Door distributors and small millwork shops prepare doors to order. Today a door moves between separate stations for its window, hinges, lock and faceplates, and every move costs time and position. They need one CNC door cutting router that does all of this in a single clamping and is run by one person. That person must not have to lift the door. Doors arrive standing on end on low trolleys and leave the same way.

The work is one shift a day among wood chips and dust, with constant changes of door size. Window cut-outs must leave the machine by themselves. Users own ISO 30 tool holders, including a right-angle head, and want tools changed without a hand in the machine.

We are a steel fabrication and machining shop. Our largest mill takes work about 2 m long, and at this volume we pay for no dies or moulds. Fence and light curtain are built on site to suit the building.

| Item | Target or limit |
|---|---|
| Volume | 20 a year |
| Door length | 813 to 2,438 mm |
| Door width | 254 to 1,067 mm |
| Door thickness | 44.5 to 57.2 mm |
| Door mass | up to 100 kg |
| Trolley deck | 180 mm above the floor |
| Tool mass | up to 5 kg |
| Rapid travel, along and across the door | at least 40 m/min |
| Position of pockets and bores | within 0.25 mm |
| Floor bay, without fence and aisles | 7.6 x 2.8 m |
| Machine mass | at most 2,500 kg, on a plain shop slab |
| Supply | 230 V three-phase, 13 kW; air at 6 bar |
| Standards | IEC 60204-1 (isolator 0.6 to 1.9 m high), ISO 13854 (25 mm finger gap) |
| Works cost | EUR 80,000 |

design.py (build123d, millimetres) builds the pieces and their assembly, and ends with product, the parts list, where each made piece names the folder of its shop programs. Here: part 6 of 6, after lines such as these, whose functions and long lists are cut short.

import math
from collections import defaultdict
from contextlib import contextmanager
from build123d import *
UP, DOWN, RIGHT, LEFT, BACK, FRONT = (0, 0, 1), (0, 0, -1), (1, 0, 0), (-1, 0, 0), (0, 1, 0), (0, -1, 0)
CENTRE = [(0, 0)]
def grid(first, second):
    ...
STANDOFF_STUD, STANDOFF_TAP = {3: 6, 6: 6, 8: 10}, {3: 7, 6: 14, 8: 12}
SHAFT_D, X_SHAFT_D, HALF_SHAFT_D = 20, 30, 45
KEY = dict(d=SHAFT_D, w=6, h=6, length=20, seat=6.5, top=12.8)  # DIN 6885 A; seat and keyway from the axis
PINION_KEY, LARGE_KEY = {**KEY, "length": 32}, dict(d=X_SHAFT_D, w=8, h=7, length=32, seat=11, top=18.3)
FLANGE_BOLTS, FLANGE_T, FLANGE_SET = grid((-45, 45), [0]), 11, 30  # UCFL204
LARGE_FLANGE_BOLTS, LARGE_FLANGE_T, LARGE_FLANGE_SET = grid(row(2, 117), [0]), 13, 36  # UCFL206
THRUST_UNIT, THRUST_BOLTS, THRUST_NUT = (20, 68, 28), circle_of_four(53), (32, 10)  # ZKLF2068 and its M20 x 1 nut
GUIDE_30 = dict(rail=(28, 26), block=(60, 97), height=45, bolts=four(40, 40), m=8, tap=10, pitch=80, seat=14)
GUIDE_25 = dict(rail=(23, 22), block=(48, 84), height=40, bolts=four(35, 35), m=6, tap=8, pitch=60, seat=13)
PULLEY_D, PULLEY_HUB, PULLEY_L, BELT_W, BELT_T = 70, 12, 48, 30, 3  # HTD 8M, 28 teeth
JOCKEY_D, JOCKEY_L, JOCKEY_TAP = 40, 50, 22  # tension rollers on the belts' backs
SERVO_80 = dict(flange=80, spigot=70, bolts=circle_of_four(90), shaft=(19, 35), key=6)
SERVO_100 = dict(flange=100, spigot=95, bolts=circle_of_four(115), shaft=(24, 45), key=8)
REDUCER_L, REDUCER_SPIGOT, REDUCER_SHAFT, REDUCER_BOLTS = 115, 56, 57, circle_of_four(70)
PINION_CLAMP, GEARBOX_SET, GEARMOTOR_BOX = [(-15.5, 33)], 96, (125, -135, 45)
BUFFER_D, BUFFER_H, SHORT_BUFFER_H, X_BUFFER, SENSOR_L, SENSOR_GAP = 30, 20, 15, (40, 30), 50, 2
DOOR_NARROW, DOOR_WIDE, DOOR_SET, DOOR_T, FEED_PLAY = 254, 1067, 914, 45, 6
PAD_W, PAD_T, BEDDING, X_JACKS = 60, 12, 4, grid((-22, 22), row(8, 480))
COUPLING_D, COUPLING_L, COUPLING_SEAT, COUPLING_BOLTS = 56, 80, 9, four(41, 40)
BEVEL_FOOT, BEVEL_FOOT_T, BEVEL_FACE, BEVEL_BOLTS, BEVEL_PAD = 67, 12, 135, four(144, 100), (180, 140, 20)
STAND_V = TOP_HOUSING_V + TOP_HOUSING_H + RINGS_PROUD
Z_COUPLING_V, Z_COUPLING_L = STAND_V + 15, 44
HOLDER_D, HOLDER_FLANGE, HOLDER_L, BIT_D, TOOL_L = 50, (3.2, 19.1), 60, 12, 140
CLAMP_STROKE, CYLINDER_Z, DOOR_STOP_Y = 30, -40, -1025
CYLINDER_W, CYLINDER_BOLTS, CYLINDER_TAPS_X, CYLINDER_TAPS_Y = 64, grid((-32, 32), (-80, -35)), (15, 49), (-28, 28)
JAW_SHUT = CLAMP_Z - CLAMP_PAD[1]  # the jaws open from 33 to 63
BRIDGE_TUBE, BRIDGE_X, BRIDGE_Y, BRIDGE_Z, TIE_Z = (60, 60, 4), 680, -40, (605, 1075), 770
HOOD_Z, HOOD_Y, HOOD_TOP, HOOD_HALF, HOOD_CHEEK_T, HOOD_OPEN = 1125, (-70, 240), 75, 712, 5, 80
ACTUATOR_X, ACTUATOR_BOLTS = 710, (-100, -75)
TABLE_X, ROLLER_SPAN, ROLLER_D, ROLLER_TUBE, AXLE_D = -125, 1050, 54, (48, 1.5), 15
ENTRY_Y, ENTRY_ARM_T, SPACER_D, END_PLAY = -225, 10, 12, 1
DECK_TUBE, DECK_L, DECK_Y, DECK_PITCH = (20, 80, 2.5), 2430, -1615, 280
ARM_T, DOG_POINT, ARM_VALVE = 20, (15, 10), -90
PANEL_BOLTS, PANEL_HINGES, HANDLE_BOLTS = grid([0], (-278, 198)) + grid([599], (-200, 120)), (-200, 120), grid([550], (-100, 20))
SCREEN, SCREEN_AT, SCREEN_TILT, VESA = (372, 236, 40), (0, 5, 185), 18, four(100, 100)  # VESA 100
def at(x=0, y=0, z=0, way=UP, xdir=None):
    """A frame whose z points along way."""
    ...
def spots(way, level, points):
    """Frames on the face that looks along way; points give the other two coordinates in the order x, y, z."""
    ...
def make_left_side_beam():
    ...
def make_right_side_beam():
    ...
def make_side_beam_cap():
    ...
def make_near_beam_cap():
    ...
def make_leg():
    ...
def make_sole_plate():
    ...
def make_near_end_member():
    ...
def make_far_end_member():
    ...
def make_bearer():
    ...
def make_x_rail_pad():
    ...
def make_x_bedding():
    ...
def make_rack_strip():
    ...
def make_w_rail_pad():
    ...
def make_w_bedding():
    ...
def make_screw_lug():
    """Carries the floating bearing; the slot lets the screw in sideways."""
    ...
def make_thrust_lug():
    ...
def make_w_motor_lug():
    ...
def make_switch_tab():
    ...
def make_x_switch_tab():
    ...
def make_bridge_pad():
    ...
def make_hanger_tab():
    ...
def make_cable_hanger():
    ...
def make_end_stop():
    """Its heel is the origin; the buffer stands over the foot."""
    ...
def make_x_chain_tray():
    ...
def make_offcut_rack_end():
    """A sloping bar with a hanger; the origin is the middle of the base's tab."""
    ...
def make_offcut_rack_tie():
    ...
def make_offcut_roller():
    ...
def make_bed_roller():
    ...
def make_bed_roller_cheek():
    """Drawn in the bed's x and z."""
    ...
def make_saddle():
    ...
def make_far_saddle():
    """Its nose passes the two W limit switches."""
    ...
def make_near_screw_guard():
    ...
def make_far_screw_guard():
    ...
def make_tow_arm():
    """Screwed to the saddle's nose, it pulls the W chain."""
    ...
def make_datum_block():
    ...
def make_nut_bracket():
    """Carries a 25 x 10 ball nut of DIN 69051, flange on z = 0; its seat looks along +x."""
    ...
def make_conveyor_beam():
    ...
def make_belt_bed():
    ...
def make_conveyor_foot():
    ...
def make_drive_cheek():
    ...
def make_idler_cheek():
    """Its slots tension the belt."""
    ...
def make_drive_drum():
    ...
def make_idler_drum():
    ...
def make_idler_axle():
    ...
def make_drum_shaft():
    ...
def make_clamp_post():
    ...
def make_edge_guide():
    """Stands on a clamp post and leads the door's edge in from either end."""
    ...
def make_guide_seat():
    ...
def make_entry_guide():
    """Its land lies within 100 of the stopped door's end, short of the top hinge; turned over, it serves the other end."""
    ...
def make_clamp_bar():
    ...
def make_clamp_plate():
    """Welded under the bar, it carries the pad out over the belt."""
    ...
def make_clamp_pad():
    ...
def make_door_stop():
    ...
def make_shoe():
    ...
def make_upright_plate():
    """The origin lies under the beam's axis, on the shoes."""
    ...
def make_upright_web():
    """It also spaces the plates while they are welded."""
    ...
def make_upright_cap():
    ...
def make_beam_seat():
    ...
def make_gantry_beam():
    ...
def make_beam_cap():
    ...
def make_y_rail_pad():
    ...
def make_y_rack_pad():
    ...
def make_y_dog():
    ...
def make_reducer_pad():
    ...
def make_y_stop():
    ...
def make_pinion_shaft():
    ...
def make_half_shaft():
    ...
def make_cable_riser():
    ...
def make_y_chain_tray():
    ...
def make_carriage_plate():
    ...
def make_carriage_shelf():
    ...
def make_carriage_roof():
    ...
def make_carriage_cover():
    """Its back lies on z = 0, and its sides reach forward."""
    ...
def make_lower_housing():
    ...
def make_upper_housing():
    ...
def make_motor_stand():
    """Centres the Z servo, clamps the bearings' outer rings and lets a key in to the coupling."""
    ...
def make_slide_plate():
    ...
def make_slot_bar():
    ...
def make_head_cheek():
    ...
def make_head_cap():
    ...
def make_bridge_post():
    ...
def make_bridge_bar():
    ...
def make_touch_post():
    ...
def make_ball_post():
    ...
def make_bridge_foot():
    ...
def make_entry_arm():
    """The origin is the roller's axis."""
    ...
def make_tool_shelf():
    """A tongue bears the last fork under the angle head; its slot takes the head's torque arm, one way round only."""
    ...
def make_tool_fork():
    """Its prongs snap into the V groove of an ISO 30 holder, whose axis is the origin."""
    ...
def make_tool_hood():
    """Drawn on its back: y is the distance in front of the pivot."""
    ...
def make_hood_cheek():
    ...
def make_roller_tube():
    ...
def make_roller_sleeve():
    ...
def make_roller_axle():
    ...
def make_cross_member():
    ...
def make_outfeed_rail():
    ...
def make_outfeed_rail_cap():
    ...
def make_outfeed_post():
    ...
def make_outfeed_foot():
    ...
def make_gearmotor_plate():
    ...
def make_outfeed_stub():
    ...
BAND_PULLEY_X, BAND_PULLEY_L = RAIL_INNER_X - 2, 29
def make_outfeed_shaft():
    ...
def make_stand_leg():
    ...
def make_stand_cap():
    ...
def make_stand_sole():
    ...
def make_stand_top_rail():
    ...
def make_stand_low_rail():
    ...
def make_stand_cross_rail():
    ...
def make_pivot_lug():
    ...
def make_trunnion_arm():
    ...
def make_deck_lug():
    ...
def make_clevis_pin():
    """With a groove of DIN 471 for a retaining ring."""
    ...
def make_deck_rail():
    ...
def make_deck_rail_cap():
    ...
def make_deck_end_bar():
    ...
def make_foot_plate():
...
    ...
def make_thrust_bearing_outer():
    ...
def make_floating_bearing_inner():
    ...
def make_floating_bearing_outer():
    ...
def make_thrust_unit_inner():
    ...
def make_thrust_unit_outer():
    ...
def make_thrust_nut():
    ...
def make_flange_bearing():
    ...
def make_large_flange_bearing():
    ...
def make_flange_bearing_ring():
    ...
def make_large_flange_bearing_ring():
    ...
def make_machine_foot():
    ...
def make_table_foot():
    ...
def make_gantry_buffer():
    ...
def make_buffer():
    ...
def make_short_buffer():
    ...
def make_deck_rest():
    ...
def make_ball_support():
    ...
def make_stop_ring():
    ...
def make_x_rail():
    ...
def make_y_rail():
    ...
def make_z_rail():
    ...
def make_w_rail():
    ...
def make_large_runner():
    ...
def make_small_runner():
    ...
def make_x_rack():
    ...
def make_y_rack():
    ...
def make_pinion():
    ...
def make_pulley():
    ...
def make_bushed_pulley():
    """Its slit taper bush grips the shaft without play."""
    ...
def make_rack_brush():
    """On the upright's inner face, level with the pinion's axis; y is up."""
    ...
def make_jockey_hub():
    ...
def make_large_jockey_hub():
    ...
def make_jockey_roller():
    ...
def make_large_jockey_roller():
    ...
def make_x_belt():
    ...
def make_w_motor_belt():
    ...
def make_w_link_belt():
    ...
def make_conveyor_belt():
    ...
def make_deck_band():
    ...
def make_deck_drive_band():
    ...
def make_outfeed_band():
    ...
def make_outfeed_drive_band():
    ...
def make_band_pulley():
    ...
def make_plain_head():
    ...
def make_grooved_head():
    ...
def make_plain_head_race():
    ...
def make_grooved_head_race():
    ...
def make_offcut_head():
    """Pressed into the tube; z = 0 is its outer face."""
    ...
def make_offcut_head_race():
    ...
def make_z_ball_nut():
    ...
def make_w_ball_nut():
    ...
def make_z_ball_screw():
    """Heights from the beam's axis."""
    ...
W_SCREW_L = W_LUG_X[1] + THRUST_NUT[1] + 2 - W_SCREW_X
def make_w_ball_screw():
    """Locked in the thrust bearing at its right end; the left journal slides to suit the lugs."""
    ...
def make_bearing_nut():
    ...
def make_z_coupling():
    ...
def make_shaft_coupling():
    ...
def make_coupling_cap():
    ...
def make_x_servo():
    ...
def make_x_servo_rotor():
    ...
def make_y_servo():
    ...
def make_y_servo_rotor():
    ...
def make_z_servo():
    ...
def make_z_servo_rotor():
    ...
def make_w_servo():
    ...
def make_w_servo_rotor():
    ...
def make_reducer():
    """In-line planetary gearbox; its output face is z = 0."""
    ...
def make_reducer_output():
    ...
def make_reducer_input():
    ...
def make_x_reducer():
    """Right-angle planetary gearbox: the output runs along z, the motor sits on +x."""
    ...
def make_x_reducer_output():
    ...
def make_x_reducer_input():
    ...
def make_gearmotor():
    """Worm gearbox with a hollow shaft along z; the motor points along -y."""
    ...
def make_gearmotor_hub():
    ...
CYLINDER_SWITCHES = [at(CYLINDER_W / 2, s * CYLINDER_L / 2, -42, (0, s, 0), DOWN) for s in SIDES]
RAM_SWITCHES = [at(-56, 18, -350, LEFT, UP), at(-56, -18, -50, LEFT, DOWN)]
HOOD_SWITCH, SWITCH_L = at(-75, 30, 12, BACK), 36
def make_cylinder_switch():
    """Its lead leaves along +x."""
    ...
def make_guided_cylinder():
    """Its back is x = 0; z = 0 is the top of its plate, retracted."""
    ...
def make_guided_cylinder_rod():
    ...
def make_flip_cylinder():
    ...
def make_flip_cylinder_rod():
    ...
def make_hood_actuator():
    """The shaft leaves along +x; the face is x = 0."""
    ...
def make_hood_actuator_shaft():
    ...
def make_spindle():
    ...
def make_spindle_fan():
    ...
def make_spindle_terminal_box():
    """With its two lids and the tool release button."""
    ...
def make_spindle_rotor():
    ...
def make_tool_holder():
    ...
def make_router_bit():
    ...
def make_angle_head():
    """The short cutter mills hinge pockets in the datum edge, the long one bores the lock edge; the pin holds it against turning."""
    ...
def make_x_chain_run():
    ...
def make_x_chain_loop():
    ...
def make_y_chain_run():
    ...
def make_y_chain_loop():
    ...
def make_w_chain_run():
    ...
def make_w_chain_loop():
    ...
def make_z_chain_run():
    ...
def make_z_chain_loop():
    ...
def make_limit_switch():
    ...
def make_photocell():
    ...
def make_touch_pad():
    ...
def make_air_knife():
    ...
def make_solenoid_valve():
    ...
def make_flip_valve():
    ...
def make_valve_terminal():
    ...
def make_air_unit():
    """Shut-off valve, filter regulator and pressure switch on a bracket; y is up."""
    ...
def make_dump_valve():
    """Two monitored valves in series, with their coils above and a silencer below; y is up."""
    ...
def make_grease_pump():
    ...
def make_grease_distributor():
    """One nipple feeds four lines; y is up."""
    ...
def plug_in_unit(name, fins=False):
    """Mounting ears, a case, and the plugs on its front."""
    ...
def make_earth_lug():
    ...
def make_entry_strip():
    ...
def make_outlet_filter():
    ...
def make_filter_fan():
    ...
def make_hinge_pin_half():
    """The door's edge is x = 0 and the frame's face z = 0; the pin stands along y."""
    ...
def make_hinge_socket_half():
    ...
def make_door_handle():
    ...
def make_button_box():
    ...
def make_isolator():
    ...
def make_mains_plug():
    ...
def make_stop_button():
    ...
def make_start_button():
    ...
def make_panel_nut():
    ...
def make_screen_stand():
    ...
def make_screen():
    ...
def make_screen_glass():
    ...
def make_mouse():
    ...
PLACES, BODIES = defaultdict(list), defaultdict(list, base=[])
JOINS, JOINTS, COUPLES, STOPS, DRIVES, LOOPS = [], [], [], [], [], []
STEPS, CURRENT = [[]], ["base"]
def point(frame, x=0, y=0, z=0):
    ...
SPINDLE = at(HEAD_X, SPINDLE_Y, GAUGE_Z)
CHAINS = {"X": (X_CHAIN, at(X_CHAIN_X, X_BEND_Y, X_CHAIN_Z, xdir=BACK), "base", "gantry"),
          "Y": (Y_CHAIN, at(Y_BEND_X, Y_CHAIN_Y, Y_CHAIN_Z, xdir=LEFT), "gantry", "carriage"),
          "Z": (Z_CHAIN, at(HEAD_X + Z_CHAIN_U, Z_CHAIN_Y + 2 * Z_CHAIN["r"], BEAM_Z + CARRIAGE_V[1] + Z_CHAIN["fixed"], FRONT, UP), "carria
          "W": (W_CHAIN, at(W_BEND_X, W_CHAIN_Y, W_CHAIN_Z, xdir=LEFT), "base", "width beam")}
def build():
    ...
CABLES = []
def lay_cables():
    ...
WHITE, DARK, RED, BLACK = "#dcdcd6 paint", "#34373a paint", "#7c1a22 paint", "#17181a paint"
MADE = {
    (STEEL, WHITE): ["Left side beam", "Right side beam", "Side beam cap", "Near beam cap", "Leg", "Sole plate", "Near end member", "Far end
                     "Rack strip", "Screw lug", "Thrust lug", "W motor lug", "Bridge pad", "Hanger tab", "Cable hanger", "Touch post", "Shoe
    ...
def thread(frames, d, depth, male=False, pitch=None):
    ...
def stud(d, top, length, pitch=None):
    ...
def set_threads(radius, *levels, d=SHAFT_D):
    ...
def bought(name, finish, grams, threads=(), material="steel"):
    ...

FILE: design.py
def bought_parts():
    """Catalogue units; the masses are those of such units."""
    servo_taps = thread(spots(DOWN, 0, REDUCER_BOLTS) + spots(UP, REDUCER_L, SERVO_80["bolts"]), 6, 14)
    spindle, gearmotor_name = "ATC spindle motor 8 kW 24000 rpm ISO 30, 230 V, fan-cooled", "worm geared motor 0.37 kW 230 V 30:1, hollow shaft 20"
    cylinder, ram, actuator = "guided air cylinder 50 x 30", "air cylinder 100 x 300 with pivot sockets, rod eye, flow controls and pilot check valves", "rotary air actuator 6 N m 80 degrees"
    flange, jockey_name, screen = "flange bearing unit UCFL204", "belt tension roller 40 x 42, hub tapped M10", "touch screen 15 inch 24 V 20 W, VESA 100"
    large_flange, thrust_unit, offcut_head = "flange bearing unit UCFL206", "screw support bearing ZKLF2068, sealed", "gravity roller ball bearing head for tube 38 x 2.5, bore 10"
    large_jockey = "belt tension roller 120 x 42, hub tapped M10"
    preset_tool = "preset tool: ISO 30 holder with pull stud, ER32 collet and carbide-tipped bit 12 x 115"
    parts = {
        "Set screw": {"bought": "ISO4026 M6x6"}, "Jack screw": {"bought": "ISO4026 M6x16"}, "Hex nut": {"bought": "ISO4032 M5"},
        "Lock nut M16": {"bought": "ISO4035 M16"}, "Lock nut M20": {"bought": "ISO4035 M20"},
        "Sensor nut": {"bought": "ISO4035 M12x1"}, "Clinch nut": {"bought": "CLINCH M5"},
        "Washer M6": {"bought": "ISO7089 M6"}, "Washer M8": {"bought": "ISO7089 M8"}, "Dowel 10x35": {"bought": "ISO2338 10x35"},
        "Retaining ring": bought("spiral retaining ring 20 x 1.2", "blackened steel", 2, material="spring steel"),
        "Pivot screw": bought("hexagon screw with dog point DIN 561 M20 x 30", "blackened steel", 115, stud(20, 0, ARM_T)),
        "Drum bearing inner": {"bought": "BEARING 6204"}, "Drum bearing outer": {"bought": "BEARING 6204"},
        "Floating bearing inner": {"bought": "BEARING 6203"}, "Floating bearing outer": {"bought": "BEARING 6203"},
        "Thrust bearing inner": bought("angular contact bearing 7203", "steel", 25),
        "Thrust bearing outer": bought("angular contact bearing 7203", "steel", 40),
        "Bearing nut": bought("precision lock nut M17 x 1", "blackened steel", 30, thread([at(z=13)], 17, 13, pitch=1) + set_threads(12, 6.5, d=17)),
        "Thrust unit inner": bought(thrust_unit, "steel", 130), "Thrust unit outer": bought(thrust_unit, "steel", 480),
        "Thrust nut": bought("self-locking slotted nut M20 x 1", "blackened steel", 35, thread([at(z=THRUST_NUT[1])], SHAFT_D, THRUST_NUT[1], pitch=1)),
        "Large flange bearing": bought(large_flange, DARK, 690, material="cast iron"),
        "Large flange bearing ring": bought(large_flange, "steel", 240, set_threads(20, LARGE_FLANGE_SET, d=X_SHAFT_D)),
        "Flange bearing": bought(flange, DARK, 370, material="cast iron"),
        "Flange bearing ring": bought(flange, "steel", 110, set_threads(15, FLANGE_SET)),
        "Machine foot": bought("levelling foot M20, 110 across", "blackened steel", 1300, stud(20, 100, 68)),
        "Table foot": bought("levelling foot M16, 76 across", "blackened steel", 600, stud(16, 135, 103)),
        "Buffer": bought("rubber buffer 30 x 20 with M8 stud", "black rubber", 30, stud(8, 0, 8), "rubber"),
        "Short buffer": bought("rubber buffer 30 x 15 with M8 stud", "black rubber", 25, stud(8, 0, 8), "rubber"),
        "Gantry buffer": bought("rubber buffer 40 x 30 with M8 stud", "black rubber", 65, stud(8, 0, 8), "rubber"),
        "X bedding": bought("filled epoxy casting resin, 0.85 l", "light grey plastic", 1360, material="resin"),
        "W bedding": bought("filled epoxy casting resin, 0.23 l", "light grey plastic", 370, material="resin"),
        "Ball support": bought("ball transfer unit with 22 mm nylon ball and M8 stud", "blackened steel", 90, stud(8, 0, 10)),
        "Deck rest": bought("rubber buffer 30 x 40 with M6 stud", "black rubber", 45, stud(6, 0, 8), "rubber"),
        "Stop ring": bought("ball screw bumper ring 27 x 50 x 8", "black rubber", 8, material="rubber"),
        "X rail": bought("profile rail HGR30 x 3480", "steel", 15500), "Y rail": bought("profile rail HGR25 x 1770", "steel", 5700),
        "Z rail": bought("profile rail HGR25 x 600", "steel", 1900), "W rail": bought("profile rail HGR25 x 1040", "steel", 3350),
        "Large runner": bought("linear guide ball block HGH30CA", "steel", 880, thread(spots(UP, GUIDE_30["height"], GUIDE_30["bolts"]), 8, GUIDE_30["tap"])),
        "Small runner": bought("linear guide ball block HGH25CA", "steel", 510, thread(spots(UP, GUIDE_25["height"], GUIDE_25["bolts"]), 6, GUIDE_25["tap"])),
        "X rack": bought("hardened rack, module 2, 24 x 24 x 3000", "blackened steel", 12200),
        "Y rack": bought("hardened rack, module 2, 24 x 24 x 1500", "blackened steel", 6100),
        "Pinion": bought("hardened pinion, module 2, 24 teeth, slit clamping hub", "blackened steel", 400, thread(spots(BACK, -0.75, PINION_CLAMP), 6, 15)),
        "Rack brush": bought("strip brush 24 on an angle holder", "black plastic", 15, material="PA6"),
        "Bushed pulley": bought("timing pulley HTD 38-8M-30 with taper clamping bush 1615 x 30", "blackened steel", 1800),
        "Pulley": bought("timing pulley HTD 28-8M-30", "steel", 1100, set_threads(22, PULLEY_HUB / 2)),
        "Jockey hub": bought(jockey_name, "steel", 130, thread(spots(DOWN, 0, CENTRE), 10, JOCKEY_TAP)),
        "Jockey roller": bought(jockey_name, "aluminium", 100, material="aluminium"),
        "Large jockey hub": bought(large_jockey, "steel", 130, thread(spots(DOWN, 0, CENTRE), 10, JOCKEY_TAP)),
        "Large jockey roller": bought(large_jockey, "aluminium", 1240, material="aluminium"),
        "Jockey spacer": bought("spacer sleeve 10.5 x 20 x 50", "zinc steel", 90),
        "X belt": bought("timing belt HTD 1120-8M-30, steel cord", "black rubber", 220, material="rubber"),
        "W motor belt": bought("timing belt HTD 512-8M-30", "black rubber", 85, material="rubber"),
        "W link belt": bought("timing belt HTD 4536-8M-30", "black rubber", 750, material="rubber"),
        "Conveyor belt": bought("conveyor belt 25 x 5 x 5290, red rubber face", "#6e1f24 rubber", 780, material="rubber"),
        "Band pulley": bought("round belt pulley 48, two grooves", "aluminium", 100, set_threads(ROLLER_TUBE[0] / 2, BAND_PULLEY_L / 2), "aluminium"),
        "Plain head": bought("conveyor roller bearing head for tube 48", "black plastic", 45, material="PA6"),
        "Plain head race": bought("conveyor roller bearing head for tube 48", "steel", 25),
        "Grooved head": bought("conveyor roller round belt bearing head for tube 48", "light grey plastic", 90, material="PA6"),
        "Grooved head race": bought("conveyor roller round belt bearing head for tube 48", "steel", 35),
        "Offcut head": bought(offcut_head, "black plastic", 22, material="PA6"), "Offcut head race": bought(offcut_head, "steel", 25),
        "Z ball screw": bought("ball screw 25 x 10, Z", "steel", 1450, stud(17, Z_COUPLING_V, Z_COUPLING_V - STAND_V, 1)),
        "Z ball nut": bought("ball screw 25 x 10, Z", "steel", 520),
        "W ball screw": bought("ball screw 25 x 10, W", "steel", 4100, stud(SHAFT_D, W_SCREW_L, THRUST_NUT[1] + 4, 1)),
        "W ball nut": bought("ball screw 25 x 10, W", "steel", 520),
        "Z coupling": bought("bellows coupling 14 / 19", "aluminium", 80, set_threads(16.5, 8, d=14) + set_threads(16.5, Z_COUPLING_L - 8, d=19)),
        "Shaft coupling": bought("split rigid coupling 30, keyed shell", "blackened steel", 480),
        "Coupling cap": bought("split rigid coupling 30, tapped shell", "blackened steel", 510, thread(spots(RIGHT, -0.75, COUPLING_BOLTS), 6, 18)),
        "Gearmotor": bought(gearmotor_name, "#55595c paint", 6600, material="aluminium"),
        "Gearmotor hub": bought(gearmotor_name, "steel", 800, set_threads(17, GEARBOX_SET)),
        "Guided cylinder": bought(cylinder, "aluminium", 1700, thread(CYLINDER_SWITCHES, 3, 6), "aluminium"),
        "Guided cylinder rod": bought(cylinder, "steel", 1700, thread(spots(UP, 0, grid(CYLINDER_TAPS_X, CYLINDER_TAPS_Y)), 8, 16)),
        "Flip cylinder": bought(ram, "aluminium", 5600, thread(RAM_SWITCHES, 3, 5), "aluminium"), "Flip cylinder rod": bought(ram, "chrome", 2700),
        "Hood actuator": bought(actuator, DARK, 1200, thread(spots(DOWN, BRIDGE_Z[1] - HOOD_Z, grid(ACTUATOR_BOLTS, [0])), 6, 13) + thread([HOOD_SWITCH], 3, 6), "aluminium"),
        "Hood actuator shaft": bought(actuator, "steel", 400),
        "Spindle": bought(spindle, "aluminium", 17500, material="aluminium"), "Spindle rotor": bought(spindle, "steel", 7000),
        "Spindle fan": bought(spindle, "#b9ae86 paint", 1000, material="aluminium"),
        "Spindle terminal box": bought(spindle, "#1c1c30 paint", 500, material="aluminium"),
        "Tool holder": bought(preset_tool, "steel", 750),
        "Router bit": bought(preset_tool, "steel", 75),
        "Angle head": bought("right-angle head ISO 30, two outputs", "blackened steel", 4000),
        "Air knife": bought("air knife 560", "aluminium", 1300, material="aluminium"),
        "Limit switch": bought("inductive sensor M12 x 1, 24 V, switches at 4 mm on all metals", "chrome", 25, stud(12, -2, SENSOR_L - 2, 1)),
        "Photocell": bought("diffuse photocell M12 x 1, 24 V, range 300", "chrome", 25, stud(12, -2, SENSOR_L - 2, 1)),
        "Cylinder switch": bought("magnetic piston sensor 24 V, two switching points", "black plastic", 8, material="PA6"),
        "Touch pad": bought("tool length sensor 24 V", "blackened steel", 300, stud(8, 0, 8)),
        "Solenoid valve": bought("solenoid valve 5/2, 24 V 2 W", "black plastic", 200, material="aluminium"),
        "Flip valve": bought("solenoid valve 5/3, centre exhausted, 24 V 2 W, central plug", "black plastic", 280, material="aluminium"),
        "Valve terminal": bought("valve terminal, 7 valves 5/3 with pilot checks, 24 inputs, 4 outputs 0.5 A, 24 V fieldbus, separate load supply", "light grey plastic", 2600, material="aluminium"),
        "Dump valve": bought("safety exhaust valve 3/2, two monitored channels, soft start, 24 V 4 W", DARK, 1500, material="aluminium"),
        "Button box": bought("control station box for three 22 mm buttons, with cable gland", "light grey plastic", 180, material="PC"),
        "Hinge pin half": bought("weld-on lift-off hinge 80, pin half", WHITE, 50), "Hinge socket half": bought("weld-on lift-off hinge 80, socket half", WHITE, 45),
        "Door handle": bought("bow handle 120, M5", "black plastic", 25, thread(spots(DOWN, 0, HANDLE_BOLTS), 5, 12), "PA6"),
        "Air unit": bought("air filter regulator with shut-off valve and pressure switch", DARK, 1100, material="aluminium"),
        "Grease pump": bought("grease pump 24 V with distributor", "black plastic", 1200, material="aluminium"),
        "Grease distributor": bought("grease distributor, four outlets, with nipple", "brass", 260, material="brass"),
        "Entry strip": bought("cable entry strip, 15 clamping grommets", "black plastic", 220, material="PA6"),
        "Column grommet": bought("rubber grommet 25", "black rubber", 2, material="rubber"),
        "Riser grommet": bought("rubber grommet 46", "black rubber", 3, material="rubber"),
        "Cable clip": bought("self-adhesive cable clamp 24 x 15", "black plastic", 3, material="PA6"),
        "Toothed washer": bought("toothed lock washer DIN 6798 A 5.3", "zinc steel", 0.4),
        "Earth lug": bought("ring terminal M5, 10 mm2", "copper", 6, material="copper"),
        "Filter fan": bought("filter fan 200, 24 V 20 W, 230 m3/h", "light grey plastic", 800, material="ABS"),
        "Outlet filter": bought("outlet filter 200", "light grey plastic", 180, material="ABS"),
        "Isolator": bought("lockable isolator switch 3-pole 63 A", "#c0281e plastic", 250, stud(22, 0, 45, 1.5), "PA6"),
        "Mains plug": bought("mains plug IEC 60309, 230 V 63 A, three phases and earth", "#1f4f9c plastic", 700, material="PA6"),
        "Stop button": bought("emergency stop button 22 mm, two NC contacts", "#c0281e plastic", 60, stud(22, 0, 40, 1.5), "PA6"),
        "Start button": bought("push button 22 mm", "#2d7d3a plastic", 40, stud(22, 0, 40, 1.5), "PA6"),
        "Panel nut": bought("panel nut M22 x 1.5", "black plastic", 3, thread([at(z=6)], 22, 6, pitch=1.5), "PA6"),
        "Screen": bought(screen, "black plastic", 2600, thread(spots(DOWN, 0, VESA), 4, 8), "aluminium"),
        "Screen glass": bought(screen, "#48555b plastic", 300, material="glass"),
        "Screen stand": bought("monitor stand VESA 100", "black plastic", 1200, material="aluminium"),
        "Mouse": bought("cordless mouse", "light grey plastic", 90, material="ABS"),
    }
    for piece, size in (("Key", KEY), ("Pinion key", PINION_KEY), ("Large key", LARGE_KEY)):
        parts[piece] = bought("parallel key DIN 6885 A {w} x {h} x {length}".format(**size), "steel", round(size["w"] * size["h"] * size["length"] / 135))
    for axis, rating, grams in (("X", "1.5 kW", 4600), ("Y", "750 W", 2400), ("Z", "750 W with 24 V brake", 3100), ("W", "400 W", 1800)):
        name = f"AC servo motor 230 V {rating}, 3000 rpm, absolute encoder"
        parts[f"{axis} servo"], parts[f"{axis} servo rotor"] = bought(name, BLACK, 0.7 * grams, material="aluminium"), bought(name, "steel", 0.3 * grams)
    for axis, name, grams, taps in (("X", "right-angle planetary reducer 10:1, through shaft", 9000, thread(spots(RIGHT, BEVEL_FACE, SERVO_100["bolts"]), 6, 14)),
                                    ("Y", "planetary reducer 80, 10:1", 2400, servo_taps), ("W", "planetary reducer 80, 5:1", 2400, servo_taps)):
        parts[f"{axis} reducer"] = bought(name, "aluminium", 0.72 * grams, taps)
        parts[f"{axis} reducer output"], parts[f"{axis} reducer input"] = bought(name, "steel", 0.16 * grams), bought(name, "steel", 0.12 * grams)
    for axis, (chain, *_) in CHAINS.items():
        name, per_mm = f"cable chain {chain['w']} x {chain['h']} R{chain['r']}", chain["w"] / 55
        parts[f"{axis} chain run"] = bought(name, "black plastic", round(per_mm * chain["fixed"]), material="PA6")
        parts[f"{axis} chain loop"] = bought(name, "black plastic", round(per_mm * (chain["moving"] + math.pi * chain["r"])), material="PA6")
    for piece, length in (("Deck band", 620), ("Deck drive band", 390), ("Outfeed band", 565), ("Outfeed drive band", 345)):  # stretched 12 % when fitted
        parts[piece] = bought(f"round urethane belt 5 x {length}", "light grey rubber", round(length / 42), material="rubber")
    for length in (wall + play for wall in (ENTRY_ARM_T, DECK_TUBE[0]) for play in (0, 2 * END_PLAY)):
        parts[f"Spacer {SPACER_D}x{length}"] = bought(f"spacer sleeve 8.4 x {SPACER_D} x {length}", "zinc steel", length / 2)
    for m, length in ((3, 10), (6, 68), (8, 15)):
        threads = stud(m, 0, STANDOFF_STUD[m]) + thread([at(z=length)], m, STANDOFF_TAP[m])
        parts[f"Standoff M{m}x{length}"] = bought(f"hexagon spacer M{m} x {length}, male and female", "zinc steel", round(m * m * length / 55), threads)
    for piece, name, grams in (("Spindle inverter", "inverter 230 V 11 kW 45 A with safe torque off", 5500),
                               ("Servo drive", "servo drive 230 V, 10 A, 30 A peak, with brake output and safe torque off", 1800),
                               ("Conveyor inverter", "inverter 230 V 0.4 kW 2.5 A", 800), ("Braking resistor", "braking resistor 20 ohm 500 W", 900),
                               ("Line filter", "line filter 3-phase 63 A", 1800), ("Controller", "CNC controller with fieldbus I/O, 24 V", 1600),
                               ("Safety relay", "safety relay 24 V, two channels, delayed contacts", 350), ("Power supply", "power supply 24 V 10 A", 900),
                               ("Terminal block", "terminal strip with 24 V fuse terminals and earth bar", 500), ("Contactor", "contactor 3-pole 65 A, 24 V coil", 900),
                               ("Breaker", "circuit breaker 3-pole 50 A", 400), ("Branch breakers", "circuit breakers 3-pole 16 A, 3-pole 10 A and 2-pole 6 A on a rail", 1000)):
        parts[piece] = bought(name, "dark grey plastic", grams, material="PC-ABS V0")
    for kind, standard in (("Cap screw", "ISO4762"), ("Button screw", "ISO7380"), ("Hex bolt", "ISO4017")):
        parts.update({piece: {"bought": piece.replace(kind, standard), "finish": "blackened steel"} for piece in PLACES if piece.startswith(kind)})
    return parts


def copies(name, piece):
    return [frame * piece for frame in PLACES[name]]


if __name__ == "__main__":
    build()
    lay_cables()
    assembly = Compound(children=[
        *copies("Left side beam", make_left_side_beam()),  # Left side beam
        *copies("Bearer", make_bearer()),  # Bearer
        *copies("Right side beam", make_right_side_beam()),  # Right side beam
        *copies("Leg", make_leg()),  # Leg
        *copies("Near end member", make_near_end_member()),  # Near end member
        *copies("Sole plate", make_sole_plate()),  # Sole plate
        *copies("Far end member", make_far_end_member()),  # Far end member
        *copies("Side beam cap", make_side_beam_cap()),  # Side beam cap
        *copies("Near beam cap", make_near_beam_cap()),  # Near beam cap
        *copies("X rail pad", make_x_rail_pad()),  # X rail pad
        *copies("X bedding", make_x_bedding()),  # X bedding
        *copies("Jack screw", make_set_screw(PAD_T + BEDDING)),  # Jack screw
        *copies("Rack strip", make_rack_strip()),  # Rack strip
        *copies("Bridge pad", make_bridge_pad()),  # Bridge pad
        *copies("Hanger tab", make_hanger_tab()),  # Hanger tab
        *copies("Cable hanger", make_cable_hanger()),  # Cable hanger
        *copies("W rail pad", make_w_rail_pad()),  # W rail pad
        *copies("W bedding", make_w_bedding()),  # W bedding
        *copies("W motor lug", make_w_motor_lug()),  # W motor lug
        *copies("Screw lug", make_screw_lug()),  # Screw lug
        *copies("Thrust lug", make_thrust_lug()),  # Thrust lug
        *copies("Switch tab", make_switch_tab()),  # Switch tab
        *copies("X switch tab", make_x_switch_tab()),  # X switch tab
        *copies("Touch post", make_touch_post()),  # Touch post
        *copies("Machine foot", make_machine_foot()),  # Machine foot
        *copies("Earth lug", make_earth_lug()),  # Earth lug
        *copies("Toothed washer", make_toothed_washer()),  # Toothed washer
        *copies("X rail", make_x_rail()),  # X rail
        *copies("Large runner", make_large_runner()),  # Large runner
        *copies("X rack", make_x_rack()),  # X rack
        *copies("End stop", make_end_stop()),  # End stop
        *copies("Buffer", make_buffer()),  # Buffer
        *copies("Gantry buffer", make_gantry_buffer()),  # Gantry buffer
        *copies("Limit switch", make_limit_switch()),  # Limit switch
        *copies("Sensor nut", make_lock_nut(12)),  # Sensor nut
        *copies("W rail", make_w_rail()),  # W rail
        *copies("Small runner", make_small_runner()),  # Small runner
        *copies("W ball screw", make_w_ball_screw()),  # W ball screw
        *copies("W ball nut", make_w_ball_nut()),  # W ball nut
        *copies("Nut bracket", make_nut_bracket()),  # Nut bracket
        *copies("Flange bearing", make_flange_bearing()),  # Flange bearing
        *copies("Flange bearing ring", make_flange_bearing_ring()),  # Flange bearing ring
        *copies("Thrust unit outer", make_thrust_unit_outer()),  # Thrust unit outer
        *copies("Thrust unit inner", make_thrust_unit_inner()),  # Thrust unit inner
        *copies("Thrust nut", make_thrust_nut()),  # Thrust nut
        *copies("Set screw", make_set_screw()),  # Set screw
        *copies("Key", make_key()),  # Key
        *copies("Pinion key", make_key(PINION_KEY)),  # Pinion key
        *copies("Large key", make_key(LARGE_KEY)),  # Large key
        *copies("Pulley", make_pulley()),  # Pulley
        *copies("Saddle", make_saddle()),  # Saddle
        *copies("Far saddle", make_far_saddle()),  # Far saddle
        *copies("Near screw guard", make_near_screw_guard()),  # Near screw guard
        *copies("Far screw guard", make_far_screw_guard()),  # Far screw guard
        *copies("Short buffer", make_short_buffer()),  # Short buffer
        *copies("Datum block", make_datum_block()),  # Datum block
        *copies("W reducer", make_reducer()),  # W reducer
        *copies("W reducer input", make_reducer_input()),  # W reducer input
        *copies("W reducer output", make_reducer_output()),  # W reducer output
        *copies("W servo", make_w_servo()),  # W servo
        *copies("W servo rotor", make_w_servo_rotor()),  # W servo rotor
        *copies("W motor belt", make_w_motor_belt()),  # W motor belt
        *copies("W link belt", make_w_link_belt()),  # W link belt
        *copies("Jockey hub", make_jockey_hub()),  # Jockey hub
        *copies("Jockey roller", make_jockey_roller()),  # Jockey roller
        *copies("Jockey spacer", make_jockey_spacer()),  # Jockey spacer
        *copies("Offcut rack end", make_offcut_rack_end()),  # Offcut rack end
        *copies("Offcut rack tie", make_offcut_rack_tie()),  # Offcut rack tie
        *copies("Offcut roller", make_offcut_roller()),  # Offcut roller
        *copies("Offcut head", make_offcut_head()),  # Offcut head
        *copies("Offcut head race", make_offcut_head_race()),  # Offcut head race
        *copies("Bed roller", make_bed_roller()),  # Bed roller
        *copies("Bed roller cheek", make_bed_roller_cheek()),  # Bed roller cheek
        *copies("Conveyor beam", make_conveyor_beam()),  # Conveyor beam
        *copies("Belt bed", make_belt_bed()),  # Belt bed
        *copies("Conveyor foot", make_conveyor_foot()),  # Conveyor foot
        *copies("Drum shaft", make_drum_shaft()),  # Drum shaft
        *copies("Drive drum", make_drive_drum()),  # Drive drum
        *copies("Drive cheek", make_drive_cheek()),  # Drive cheek
        *copies("Idler axle", make_idler_axle()),  # Idler axle
        *copies("Drum bearing inner", make_drum_bearing_inner()),  # Drum bearing inner
        *copies("Drum bearing outer", make_drum_bearing_outer()),  # Drum bearing outer
        *copies("Idler drum", make_idler_drum()),  # Idler drum
        *copies("Idler cheek", make_idler_cheek()),  # Idler cheek
        *copies("Gearmotor", make_gearmotor()),  # Gearmotor
        *copies("Gearmotor hub", make_gearmotor_hub()),  # Gearmotor hub
        *copies("Conveyor belt", make_conveyor_belt()),  # Conveyor belt
        *copies("Guided cylinder", make_guided_cylinder()),  # Guided cylinder
        *copies("Guided cylinder rod", make_guided_cylinder_rod()),  # Guided cylinder rod
        *copies("Clamp post", make_clamp_post()),  # Clamp post
        *copies("Edge guide", make_edge_guide()),  # Edge guide
        *copies("Guide seat", make_guide_seat()),  # Guide seat
        *copies("Entry guide", make_entry_guide()),  # Entry guide
        *copies("Cylinder switch", make_cylinder_switch()),  # Cylinder switch
        *copies("Clamp bar", make_clamp_bar()),  # Clamp bar
        *copies("Clamp plate", make_clamp_plate()),  # Clamp plate
        *copies("Clamp pad", make_clamp_pad()),  # Clamp pad
        *copies("Door stop", make_door_stop()),  # Door stop
        *copies("Cable clip", make_cable_clip()),  # Cable clip
        *copies("Cabinet body", make_cabinet_body()),  # Cabinet body
        *copies("Cabinet fan side", make_cabinet_fan_side()),  # Cabinet fan side
        *copies("Cabinet frame", make_cabinet_frame()),  # Cabinet frame
        *copies("Clinch nut", make_clinch_nut()),  # Clinch nut
        *copies("Hex nut", make_hex_nut()),  # Hex nut
        *copies("Entry strip", make_entry_strip()),  # Entry strip
        *copies("Backplate", make_backplate()),  # Backplate
        *copies("Spindle inverter", plug_in_unit("Spindle inverter", fins=True)),  # Spindle inverter
        *copies("Servo drive", plug_in_unit("Servo drive", fins=True)),  # Servo drive
        *copies("Conveyor inverter", plug_in_unit("Conveyor inverter", fins=True)),  # Conveyor inverter
        *copies("Braking resistor", plug_in_unit("Braking resistor", fins=True)),  # Braking resistor
        *copies("Line filter", plug_in_unit("Line filter")),  # Line filter
        *copies("Controller", plug_in_unit("Controller")),  # Controller
        *copies("Safety relay", plug_in_unit("Safety relay")),  # Safety relay
        *copies("Power supply", plug_in_unit("Power supply")),  # Power supply
        *copies("Branch breakers", plug_in_unit("Branch breakers")),  # Branch breakers
        *copies("Terminal block", plug_in_unit("Terminal block")),  # Terminal block
        *copies("Contactor", plug_in_unit("Contactor")),  # Contactor
        *copies("Breaker", plug_in_unit("Breaker")),  # Breaker
        *copies("Filter fan", make_filter_fan()),  # Filter fan
        *copies("Outlet filter", make_outlet_filter()),  # Outlet filter
        *copies("Isolator", make_isolator()),  # Isolator
        *copies("Panel nut", make_panel_nut()),  # Panel nut
        *copies("Cabinet panel", make_cabinet_panel()),  # Cabinet panel
        *copies("Hinge pin half", make_hinge_pin_half()),  # Hinge pin half
        *copies("Hinge socket half", make_hinge_socket_half()),  # Hinge socket half
        *copies("Door handle", make_door_handle()),  # Door handle
        *copies("Outfeed rail", make_outfeed_rail()),  # Outfeed rail
        *copies("Cross member", make_cross_member()),  # Cross member
        *copies("Outfeed rail cap", make_outfeed_rail_cap()),  # Outfeed rail cap
        *copies("Outfeed post", make_outfeed_post()),  # Outfeed post
        *copies("Outfeed foot", make_outfeed_foot()),  # Outfeed foot
        *copies("Outfeed stub", make_outfeed_stub()),  # Outfeed stub
        *copies("Gearmotor plate", make_gearmotor_plate()),  # Gearmotor plate
        *copies("Band pulley", make_band_pulley()),  # Band pulley
        *copies("Outfeed shaft", make_outfeed_shaft()),  # Outfeed shaft
        *copies("Roller tube", make_roller_tube()),  # Roller tube
        *copies("Roller sleeve", make_roller_sleeve()),  # Roller sleeve
        *copies("Plain head", make_plain_head()),  # Plain head
        *copies("Plain head race", make_plain_head_race()),  # Plain head race
        *copies("Grooved head", make_grooved_head()),  # Grooved head
        *copies("Grooved head race", make_grooved_head_race()),  # Grooved head race
        *copies("Roller axle", make_roller_axle()),  # Roller axle
        *copies("Outfeed drive band", make_outfeed_drive_band()),  # Outfeed drive band
        *copies("Outfeed band", make_outfeed_band()),  # Outfeed band
        *copies("Upright plate", make_upright_plate()),  # Upright plate
        *copies("Shoe", make_shoe()),  # Shoe
        *copies("Upright cap", make_upright_cap()),  # Upright cap
        *copies("Upright web", make_upright_web()),  # Upright web
        *copies("Large jockey hub", make_large_jockey_hub()),  # Large jockey hub
        *copies("Large jockey roller", make_large_jockey_roller()),  # Large jockey roller
        *copies("X belt", make_x_belt()),  # X belt
        *copies("Pinion shaft", make_pinion_shaft()),  # Pinion shaft
        *copies("Pinion", make_pinion()),  # Pinion
        *copies("Bushed pulley", make_bushed_pulley()),  # Bushed pulley
        *copies("Large flange bearing", make_large_flange_bearing()),  # Large flange bearing
        *copies("Large flange bearing ring", make_large_flange_bearing_ring()),  # Large flange bearing ring
        *copies("Rack brush", make_rack_brush()),  # Rack brush
        *copies("Gantry beam", make_gantry_beam()),  # Gantry beam
        *copies("Beam cap", make_beam_cap()),  # Beam cap
        *copies("Beam seat", make_beam_seat()),  # Beam seat
        *copies("Y rail pad", make_y_rail_pad()),  # Y rail pad
        *copies("Y rack pad", make_y_rack_pad()),  # Y rack pad
        *copies("Reducer pad", make_reducer_pad()),  # Reducer pad
        *copies("Y rail", make_y_rail()),  # Y rail
        *copies("Air knife", make_air_knife()),  # Air knife
        *copies("Y rack", make_y_rack()),  # Y rack
        *copies("Y stop", make_y_stop()),  # Y stop
        *copies("Y dog", make_y_dog()),  # Y dog
        *copies("Grease pump", make_grease_pump()),  # Grease pump
        *copies("Grease distributor", make_grease_distributor()),  # Grease distributor
        *copies("Solenoid valve", make_solenoid_valve()),  # Solenoid valve
        *copies("X reducer", make_x_reducer()),  # X reducer
        *copies("X reducer input", make_x_reducer_input()),  # X reducer input
        *copies("X reducer output", make_x_reducer_output()),  # X reducer output
        *copies("X servo", make_x_servo()),  # X servo
        *copies("X servo rotor", make_x_servo_rotor()),  # X servo rotor
        *copies("Shaft coupling", make_shaft_coupling()),  # Shaft coupling
        *copies("Coupling cap", make_coupling_cap()),  # Coupling cap
        *copies("Half shaft", make_half_shaft()),  # Half shaft
        *copies("Cable riser", make_cable_riser()),  # Cable riser
        *copies("Riser grommet", make_riser_grommet()),  # Riser grommet
        *copies("Carriage plate", make_carriage_plate()),  # Carriage plate
        *copies("Carriage shelf", make_carriage_shelf()),  # Carriage shelf
        *copies("Y reducer", make_reducer()),  # Y reducer
        *copies("Y reducer input", make_reducer_input()),  # Y reducer input
        *copies("Y reducer output", make_reducer_output()),  # Y reducer output
        *copies("Y servo", make_y_servo()),  # Y servo
        *copies("Y servo rotor", make_y_servo_rotor()),  # Y servo rotor
        *copies("Junction board", make_junction_board()),  # Junction board
        *copies("Carriage roof", make_carriage_roof()),  # Carriage roof

        *copies("Z rail", make_z_rail()),  # Z rail
        *copies("Lower housing", make_lower_housing()),  # Lower housing
        *copies("Floating bearing outer", make_floating_bearing_outer()),  # Floating bearing outer
        *copies("Floating bearing inner", make_floating_bearing_inner()),  # Floating bearing inner
        *copies("Stop ring", make_stop_ring()),  # Stop ring
        *copies("Slide plate", make_slide_plate()),  # Slide plate
        *copies("Head cheek", make_head_cheek()),  # Head cheek
        *copies("Spindle", make_spindle()),  # Spindle
        *copies("Spindle rotor", make_spindle_rotor()),  # Spindle rotor
        *copies("Spindle fan", make_spindle_fan()),  # Spindle fan
        *copies("Spindle terminal box", make_spindle_terminal_box()),  # Spindle terminal box
        *copies("Slot bar", make_slot_bar()),  # Slot bar
        *copies("Head cap", make_head_cap()),  # Head cap
        *copies("Z ball screw", make_z_ball_screw()),  # Z ball screw
        *copies("Z ball nut", make_z_ball_nut()),  # Z ball nut
        *copies("Upper housing", make_upper_housing()),  # Upper housing
        *copies("Thrust bearing outer", make_thrust_bearing_outer()),  # Thrust bearing outer
        *copies("Thrust bearing inner", make_thrust_bearing_inner()),  # Thrust bearing inner
        *copies("Bearing nut", make_bearing_nut()),  # Bearing nut
        *copies("Z coupling", make_z_coupling()),  # Z coupling
        *copies("Motor stand", make_motor_stand()),  # Motor stand
        *copies("Z servo", make_z_servo()),  # Z servo
        *copies("Z servo rotor", make_z_servo_rotor()),  # Z servo rotor
        *copies("Carriage cover", make_carriage_cover()),  # Carriage cover
        *copies("Tool holder", make_tool_holder()),  # Tool holder
        *copies("Router bit", make_router_bit()),  # Router bit
        *copies("X chain tray", make_x_chain_tray()),  # X chain tray
        *copies("X chain run", make_x_chain_run()),  # X chain run
        *copies("X chain loop", make_x_chain_loop()),  # X chain loop
        *copies("Y chain tray", make_y_chain_tray()),  # Y chain tray
        *copies("Tow arm", make_tow_arm()),  # Tow arm
        *copies("Y chain run", make_y_chain_run()),  # Y chain run
        *copies("Y chain loop", make_y_chain_loop()),  # Y chain loop
        *copies("Z chain run", make_z_chain_run()),  # Z chain run
        *copies("Z chain loop", make_z_chain_loop()),  # Z chain loop
        *copies("W chain run", make_w_chain_run()),  # W chain run
        *copies("W chain loop", make_w_chain_loop()),  # W chain loop
        *copies("Air unit", make_air_unit()),  # Air unit
        *copies("Dump valve", make_dump_valve()),  # Dump valve
        *copies("Valve terminal", make_valve_terminal()),  # Valve terminal
        *copies("Bridge post", make_bridge_post()),  # Bridge post
        *copies("Bridge bar", make_bridge_bar()),  # Bridge bar
        *copies("Bridge foot", make_bridge_foot()),  # Bridge foot
        *copies("Entry arm", make_entry_arm()),  # Entry arm
        *copies("Ball post", make_ball_post()),  # Ball post
        *copies("Ball support", make_ball_support()),  # Ball support
        *copies("Tool shelf", make_tool_shelf()),  # Tool shelf
        *copies("Tool fork", make_tool_fork()),  # Tool fork
        *copies("Touch pad", make_touch_pad()),  # Touch pad
        *copies("Photocell", make_photocell()),  # Photocell
        *copies("Angle head", make_angle_head()),  # Angle head
        *copies("Tool hood", make_tool_hood()),  # Tool hood
        *copies("Hood cheek", make_hood_cheek()),  # Hood cheek
        *copies("Hood actuator", make_hood_actuator()),  # Hood actuator
        *copies("Hood actuator shaft", make_hood_actuator_shaft()),  # Hood actuator shaft
        *copies("Stand leg", make_stand_leg()),  # Stand leg
        *copies("Stand top rail", make_stand_top_rail()),  # Stand top rail
        *copies("Stand low rail", make_stand_low_rail()),  # Stand low rail
        *copies("Stand cap", make_stand_cap()),  # Stand cap
        *copies("Stand sole", make_stand_sole()),  # Stand sole
        *copies("Stand cross rail", make_stand_cross_rail()),  # Stand cross rail
        *copies("Pivot lug", make_pivot_lug()),  # Pivot lug
        *copies("Trunnion arm", make_trunnion_arm()),  # Trunnion arm
        *copies("Table foot", make_table_foot()),  # Table foot
        *copies("Deck rest", make_deck_rest()),  # Deck rest
        *copies("Flip valve", make_flip_valve()),  # Flip valve
        *copies("Button box", make_button_box()),  # Button box
        *copies("Flip cylinder", make_flip_cylinder()),  # Flip cylinder
        *copies("Flip cylinder rod", make_flip_cylinder_rod()),  # Flip cylinder rod
        *copies("Pivot screw", make_pivot_screw()),  # Pivot screw
        *copies("Deck rail", make_deck_rail()),  # Deck rail
        *copies("Deck end bar", make_deck_end_bar()),  # Deck end bar
        *copies("Deck rail cap", make_deck_rail_cap()),  # Deck rail cap
        *copies("Deck lug", make_deck_lug()),  # Deck lug
        *copies("Deck stub", make_deck_stub()),  # Deck stub
        *copies("Foot plate", make_foot_plate()),  # Foot plate
        *copies("Packing bar", make_packing_bar()),  # Packing bar
        *copies("Side lay", make_side_lay()),  # Side lay
        *copies("Deck shaft", make_deck_shaft()),  # Deck shaft
        *copies("Pivot shaft", make_pivot_shaft()),  # Pivot shaft
        *copies("Clevis pin", make_clevis_pin()),  # Clevis pin
        *copies("Retaining ring", make_retaining_ring()),  # Retaining ring
        *copies("Deck drive band", make_deck_drive_band()),  # Deck drive band
        *copies("Deck band", make_deck_band()),  # Deck band
        *copies("Pedestal base", make_pedestal_base()),  # Pedestal base
        *copies("Pedestal column", make_pedestal_column()),  # Pedestal column
        *copies("Desk", make_desk()),  # Desk
        *copies("Column grommet", make_column_grommet()),  # Column grommet
        *copies("Console", make_console()),  # Console
        *copies("Stop button", make_stop_button()),  # Stop button
        *copies("Start button", make_start_button()),  # Start button
        *copies("Screen stand", make_screen_stand()),  # Screen stand
        *copies("Screen", make_screen()),  # Screen
        *copies("Screen glass", make_screen_glass()),  # Screen glass
        *copies("Mouse", make_mouse()),  # Mouse
        *copies("Mains plug", make_mains_plug()),  # Mains plug
        *copies("Button screw M4x10", make_button_screw(4, 10)),  # Button screw M4x10
        *copies("Button screw M5x8", make_button_screw(5, 8)),  # Button screw M5x8
        *copies("Button screw M5x10", make_button_screw(5, 10)),  # Button screw M5x10
        *copies("Button screw M5x12", make_button_screw(5, 12)),  # Button screw M5x12
        *copies("Button screw M5x20", make_button_screw(5, 20)),  # Button screw M5x20
        *copies("Button screw M6x10", make_button_screw(6, 10)),  # Button screw M6x10
        *copies("Button screw M6x12", make_button_screw(6, 12)),  # Button screw M6x12
        *copies("Button screw M6x20", make_button_screw(6, 20)),  # Button screw M6x20
        *copies("Button screw M6x25", make_button_screw(6, 25)),  # Button screw M6x25
        *copies("Button screw M8x16", make_button_screw(8, 16)),  # Button screw M8x16
        *copies("Button screw M8x25", make_button_screw(8, 25)),  # Button screw M8x25
        *copies("Button screw M8x35", make_button_screw(8, 35)),  # Button screw M8x35
        *copies("Cap screw M3x6", make_cap_screw(3, 6)),  # Cap screw M3x6
        *copies("Cap screw M4x30", make_cap_screw(4, 30)),  # Cap screw M4x30
        *copies("Cap screw M5x12", make_cap_screw(5, 12)),  # Cap screw M5x12
        *copies("Cap screw M6x10", make_cap_screw(6, 10)),  # Cap screw M6x10
        *copies("Cap screw M6x16", make_cap_screw(6, 16)),  # Cap screw M6x16
        *copies("Cap screw M6x20", make_cap_screw(6, 20)),  # Cap screw M6x20
        *copies("Cap screw M6x25", make_cap_screw(6, 25)),  # Cap screw M6x25
        *copies("Cap screw M6x30", make_cap_screw(6, 30)),  # Cap screw M6x30
        *copies("Cap screw M6x40", make_cap_screw(6, 40)),  # Cap screw M6x40
        *copies("Cap screw M6x70", make_cap_screw(6, 70)),  # Cap screw M6x70
        *copies("Cap screw M6x90", make_cap_screw(6, 90)),  # Cap screw M6x90
        *copies("Cap screw M6x100", make_cap_screw(6, 100)),  # Cap screw M6x100
        *copies("Cap screw M8x16", make_cap_screw(8, 16)),  # Cap screw M8x16
        *copies("Cap screw M8x20", make_cap_screw(8, 20)),  # Cap screw M8x20
        *copies("Cap screw M8x25", make_cap_screw(8, 25)),  # Cap screw M8x25
        *copies("Cap screw M8x30", make_cap_screw(8, 30)),  # Cap screw M8x30
        *copies("Cap screw M8x35", make_cap_screw(8, 35)),  # Cap screw M8x35
        *copies("Cap screw M8x40", make_cap_screw(8, 40)),  # Cap screw M8x40
        *copies("Cap screw M8x70", make_cap_screw(8, 70)),  # Cap screw M8x70
        *copies("Cap screw M8x100", make_cap_screw(8, 100)),  # Cap screw M8x100
        *copies("Cap screw M10x25", make_cap_screw(10, 25)),  # Cap screw M10x25
        *copies("Cap screw M10x30", make_cap_screw(10, 30)),  # Cap screw M10x30
        *copies("Cap screw M10x80", make_cap_screw(10, 80)),  # Cap screw M10x80
        *copies("Cap screw M12x35", make_cap_screw(12, 35)),  # Cap screw M12x35
        *copies("Dowel 10x35", make_dowel(10, 35)),  # Dowel 10x35
        *copies("Hex bolt M8x25", make_hex_bolt(8, 25)),  # Hex bolt M8x25
        *copies("Hex bolt M10x20", make_hex_bolt(10, 20)),  # Hex bolt M10x20
        *copies("Hex bolt M14x30", make_hex_bolt(14, 30)),  # Hex bolt M14x30
        *copies("Lock nut M16", make_lock_nut(16)),  # Lock nut M16
        *copies("Lock nut M20", make_lock_nut(20)),  # Lock nut M20
        *copies("Spacer 12x10", make_spacer(12, 10)),  # Spacer 12x10
        *copies("Spacer 12x12", make_spacer(12, 12)),  # Spacer 12x12
        *copies("Spacer 12x20", make_spacer(12, 20)),  # Spacer 12x20
        *copies("Spacer 12x22", make_spacer(12, 22)),  # Spacer 12x22
        *copies("Standoff M3x10", make_standoff(3, 10)),  # Standoff M3x10
        *copies("Standoff M6x68", make_standoff(6, 68)),  # Standoff M6x68
        *copies("Standoff M8x15", make_standoff(8, 15)),  # Standoff M8x15
        *copies("Washer M6", make_washer(6)),  # Washer M6
        *copies("Washer M8", make_washer(8)),  # Washer M8
    ])

    FEED = {"deck drive": 900, "outfeed drive": 900, "datum drum": 450, "moving drum": 450}
    product = {
        "name": "CNC door cutting router",
        "yearly": 20,
        "pieces": {**{name: {"folder": name.lower().replace(" ", "_"), "material": material, "finish": finish}
                      for (material, finish), names in MADE.items() for name in names}, **bought_parts()},
        "bodies": BODIES,
        "joins": JOINS,
        "joints": JOINTS,
        "stops": STOPS,
        "loops": LOOPS,
        "couples": COUPLES,
        "drives": DRIVES,
        "tools": [{"on": "Router bit-1", "at": point(SPINDLE, z=-TOOL_L), "payload_kg": 5}],
        # 230 V three-phase: plug, 4 x 10 mm2, isolator, breaker 50 A, line filter, two contactors in series, then the spindle inverter,
        # and branch breakers of 16 A for the servo drives and 10 A for the conveyor inverters.
        # Earth: from the bar to backplate, cabinet, panel and base, from the base to gantry and table, and in each motor's cable. The pedestal has 24 V only.
        # 24 V, 10 A: power supply on a 6 A breaker ahead of the contactors, then fuse terminals for controller, safety relay, fan, screen, sensors, pump and Z brake.
        # Every valve coil takes its 24 V through the safety relay: the terminal's load supply, the flip valve on two of its outputs, the knife and release valves.
        # Grease: the pump feeds the four X blocks, which the uprights hide; the Y blocks' distributor, the other blocks and the ball nuts take a grease gun.
        # Air, 6 bar: air unit, dump valve, then valve terminal (clamps, door stops, hood), flip valve, and through the chains knife valve and tool release.
        # A door shorter than 1900 lies on the near stop, and only the near pair of cylinders closes each clamp; the far pair is vented and follows.
        # Spindle, 30 A: spindle inverter 45 A with braking resistor; four screened cores of 6 mm2 and the fan's pair through the X, Y and Z chains.
        # X servo, 8 A, 24 A peak: drive 1, X chain. Y and Z servos, 4 A, 12 A peak: drives 2 and 3, X and Y chains. W servo, 8 A peak: drive 4.
        # Each servo has one hybrid cable with its encoder's pair, X with 4 x 1.5 mm2 and the others with 4 x 0.75; that of Z also feeds the brake.
        # No cable bends in a chain to less than 7.5 times its diameter.
        # Four geared motors, 1.9 A: conveyor inverters 2.5 A, 4 x 0.75 mm2; the moving beam's through the W chain, the deck's round its pivot.
        # Y and Z limit switches, tool sensors, spindle thermal switch, release valve: junction board, 10 x 0.34 mm2 to the controller's terminals.
        # Near X switch, touch pad, pressure switch and the switches of clamps, door stops, hood and ram: 16 inputs of the valve terminal,
        # those of the ram in the flip valve's cable. Far X switch, W switches, loader's buttons, knife valve, pump: terminals.
        # X enters the tool rack only with the hood reported open, a cut needs the clamps off their open end and the stops down, and the feed needs the deck down.
        # A finished door runs back to the flip table, against the packing bar on its foot plate.
        # Stop buttons on pedestal and table: two channels in series to the safety relay, which at once drops the dump valve and all coils,
        # then ramps the drives down, removes torque and drops both contactors. Pilot checks hold deck, hood, stops and clamps where they are.
        # The deck moves only while one of the loader's buttons is held. Fence and light curtain are built to suit the site, and wired into the same two channels.
        "cables": CABLES,
        "order": STEPS[0],
        "show": [
            {"move": {"flip": 55, "W": -100, "datum clamp": CLAMP_STROKE, "moving clamp": CLAMP_STROKE}, "seconds": 1},
            {"move": {"flip": 0, "moving door stop": CLAMP_STROKE}, "seconds": 0.8},
            {"move": FEED, "seconds": 0.6},
            {"move": {"datum clamp": DOOR_T - JAW_SHUT, "moving clamp": DOOR_T - JAW_SHUT, "moving door stop": 0, "Y": -180, "spindle": 720}, "seconds": 0.5},
            {"move": {"Z": -82, "spindle": 1440}, "seconds": 0.4},
            {"move": {"X": -1450, "Z": -92, "spindle": 3600}, "seconds": 1},
            {"move": {"Y": 230, "Z": -82, "spindle": 4680}, "seconds": 0.5},
            {"move": {"X": 0, "Z": -92, "spindle": 6840}, "seconds": 1},
            {"move": {"Y": -180, "Z": -82, "spindle": 7920}, "seconds": 0.5},
            {"move": {"Z": 130, "hood": HOOD_OPEN}, "seconds": 0.5},
            {"move": {"X": -2000, "Y": 85}, "seconds": 1},
        ],
        "carries": [{"on": ["Belt bed-1", "Belt bed-2"], "newtons": 1000}],
        "spec": {"grams": 2000000, "volts": 230, "watts": 13000},
    }
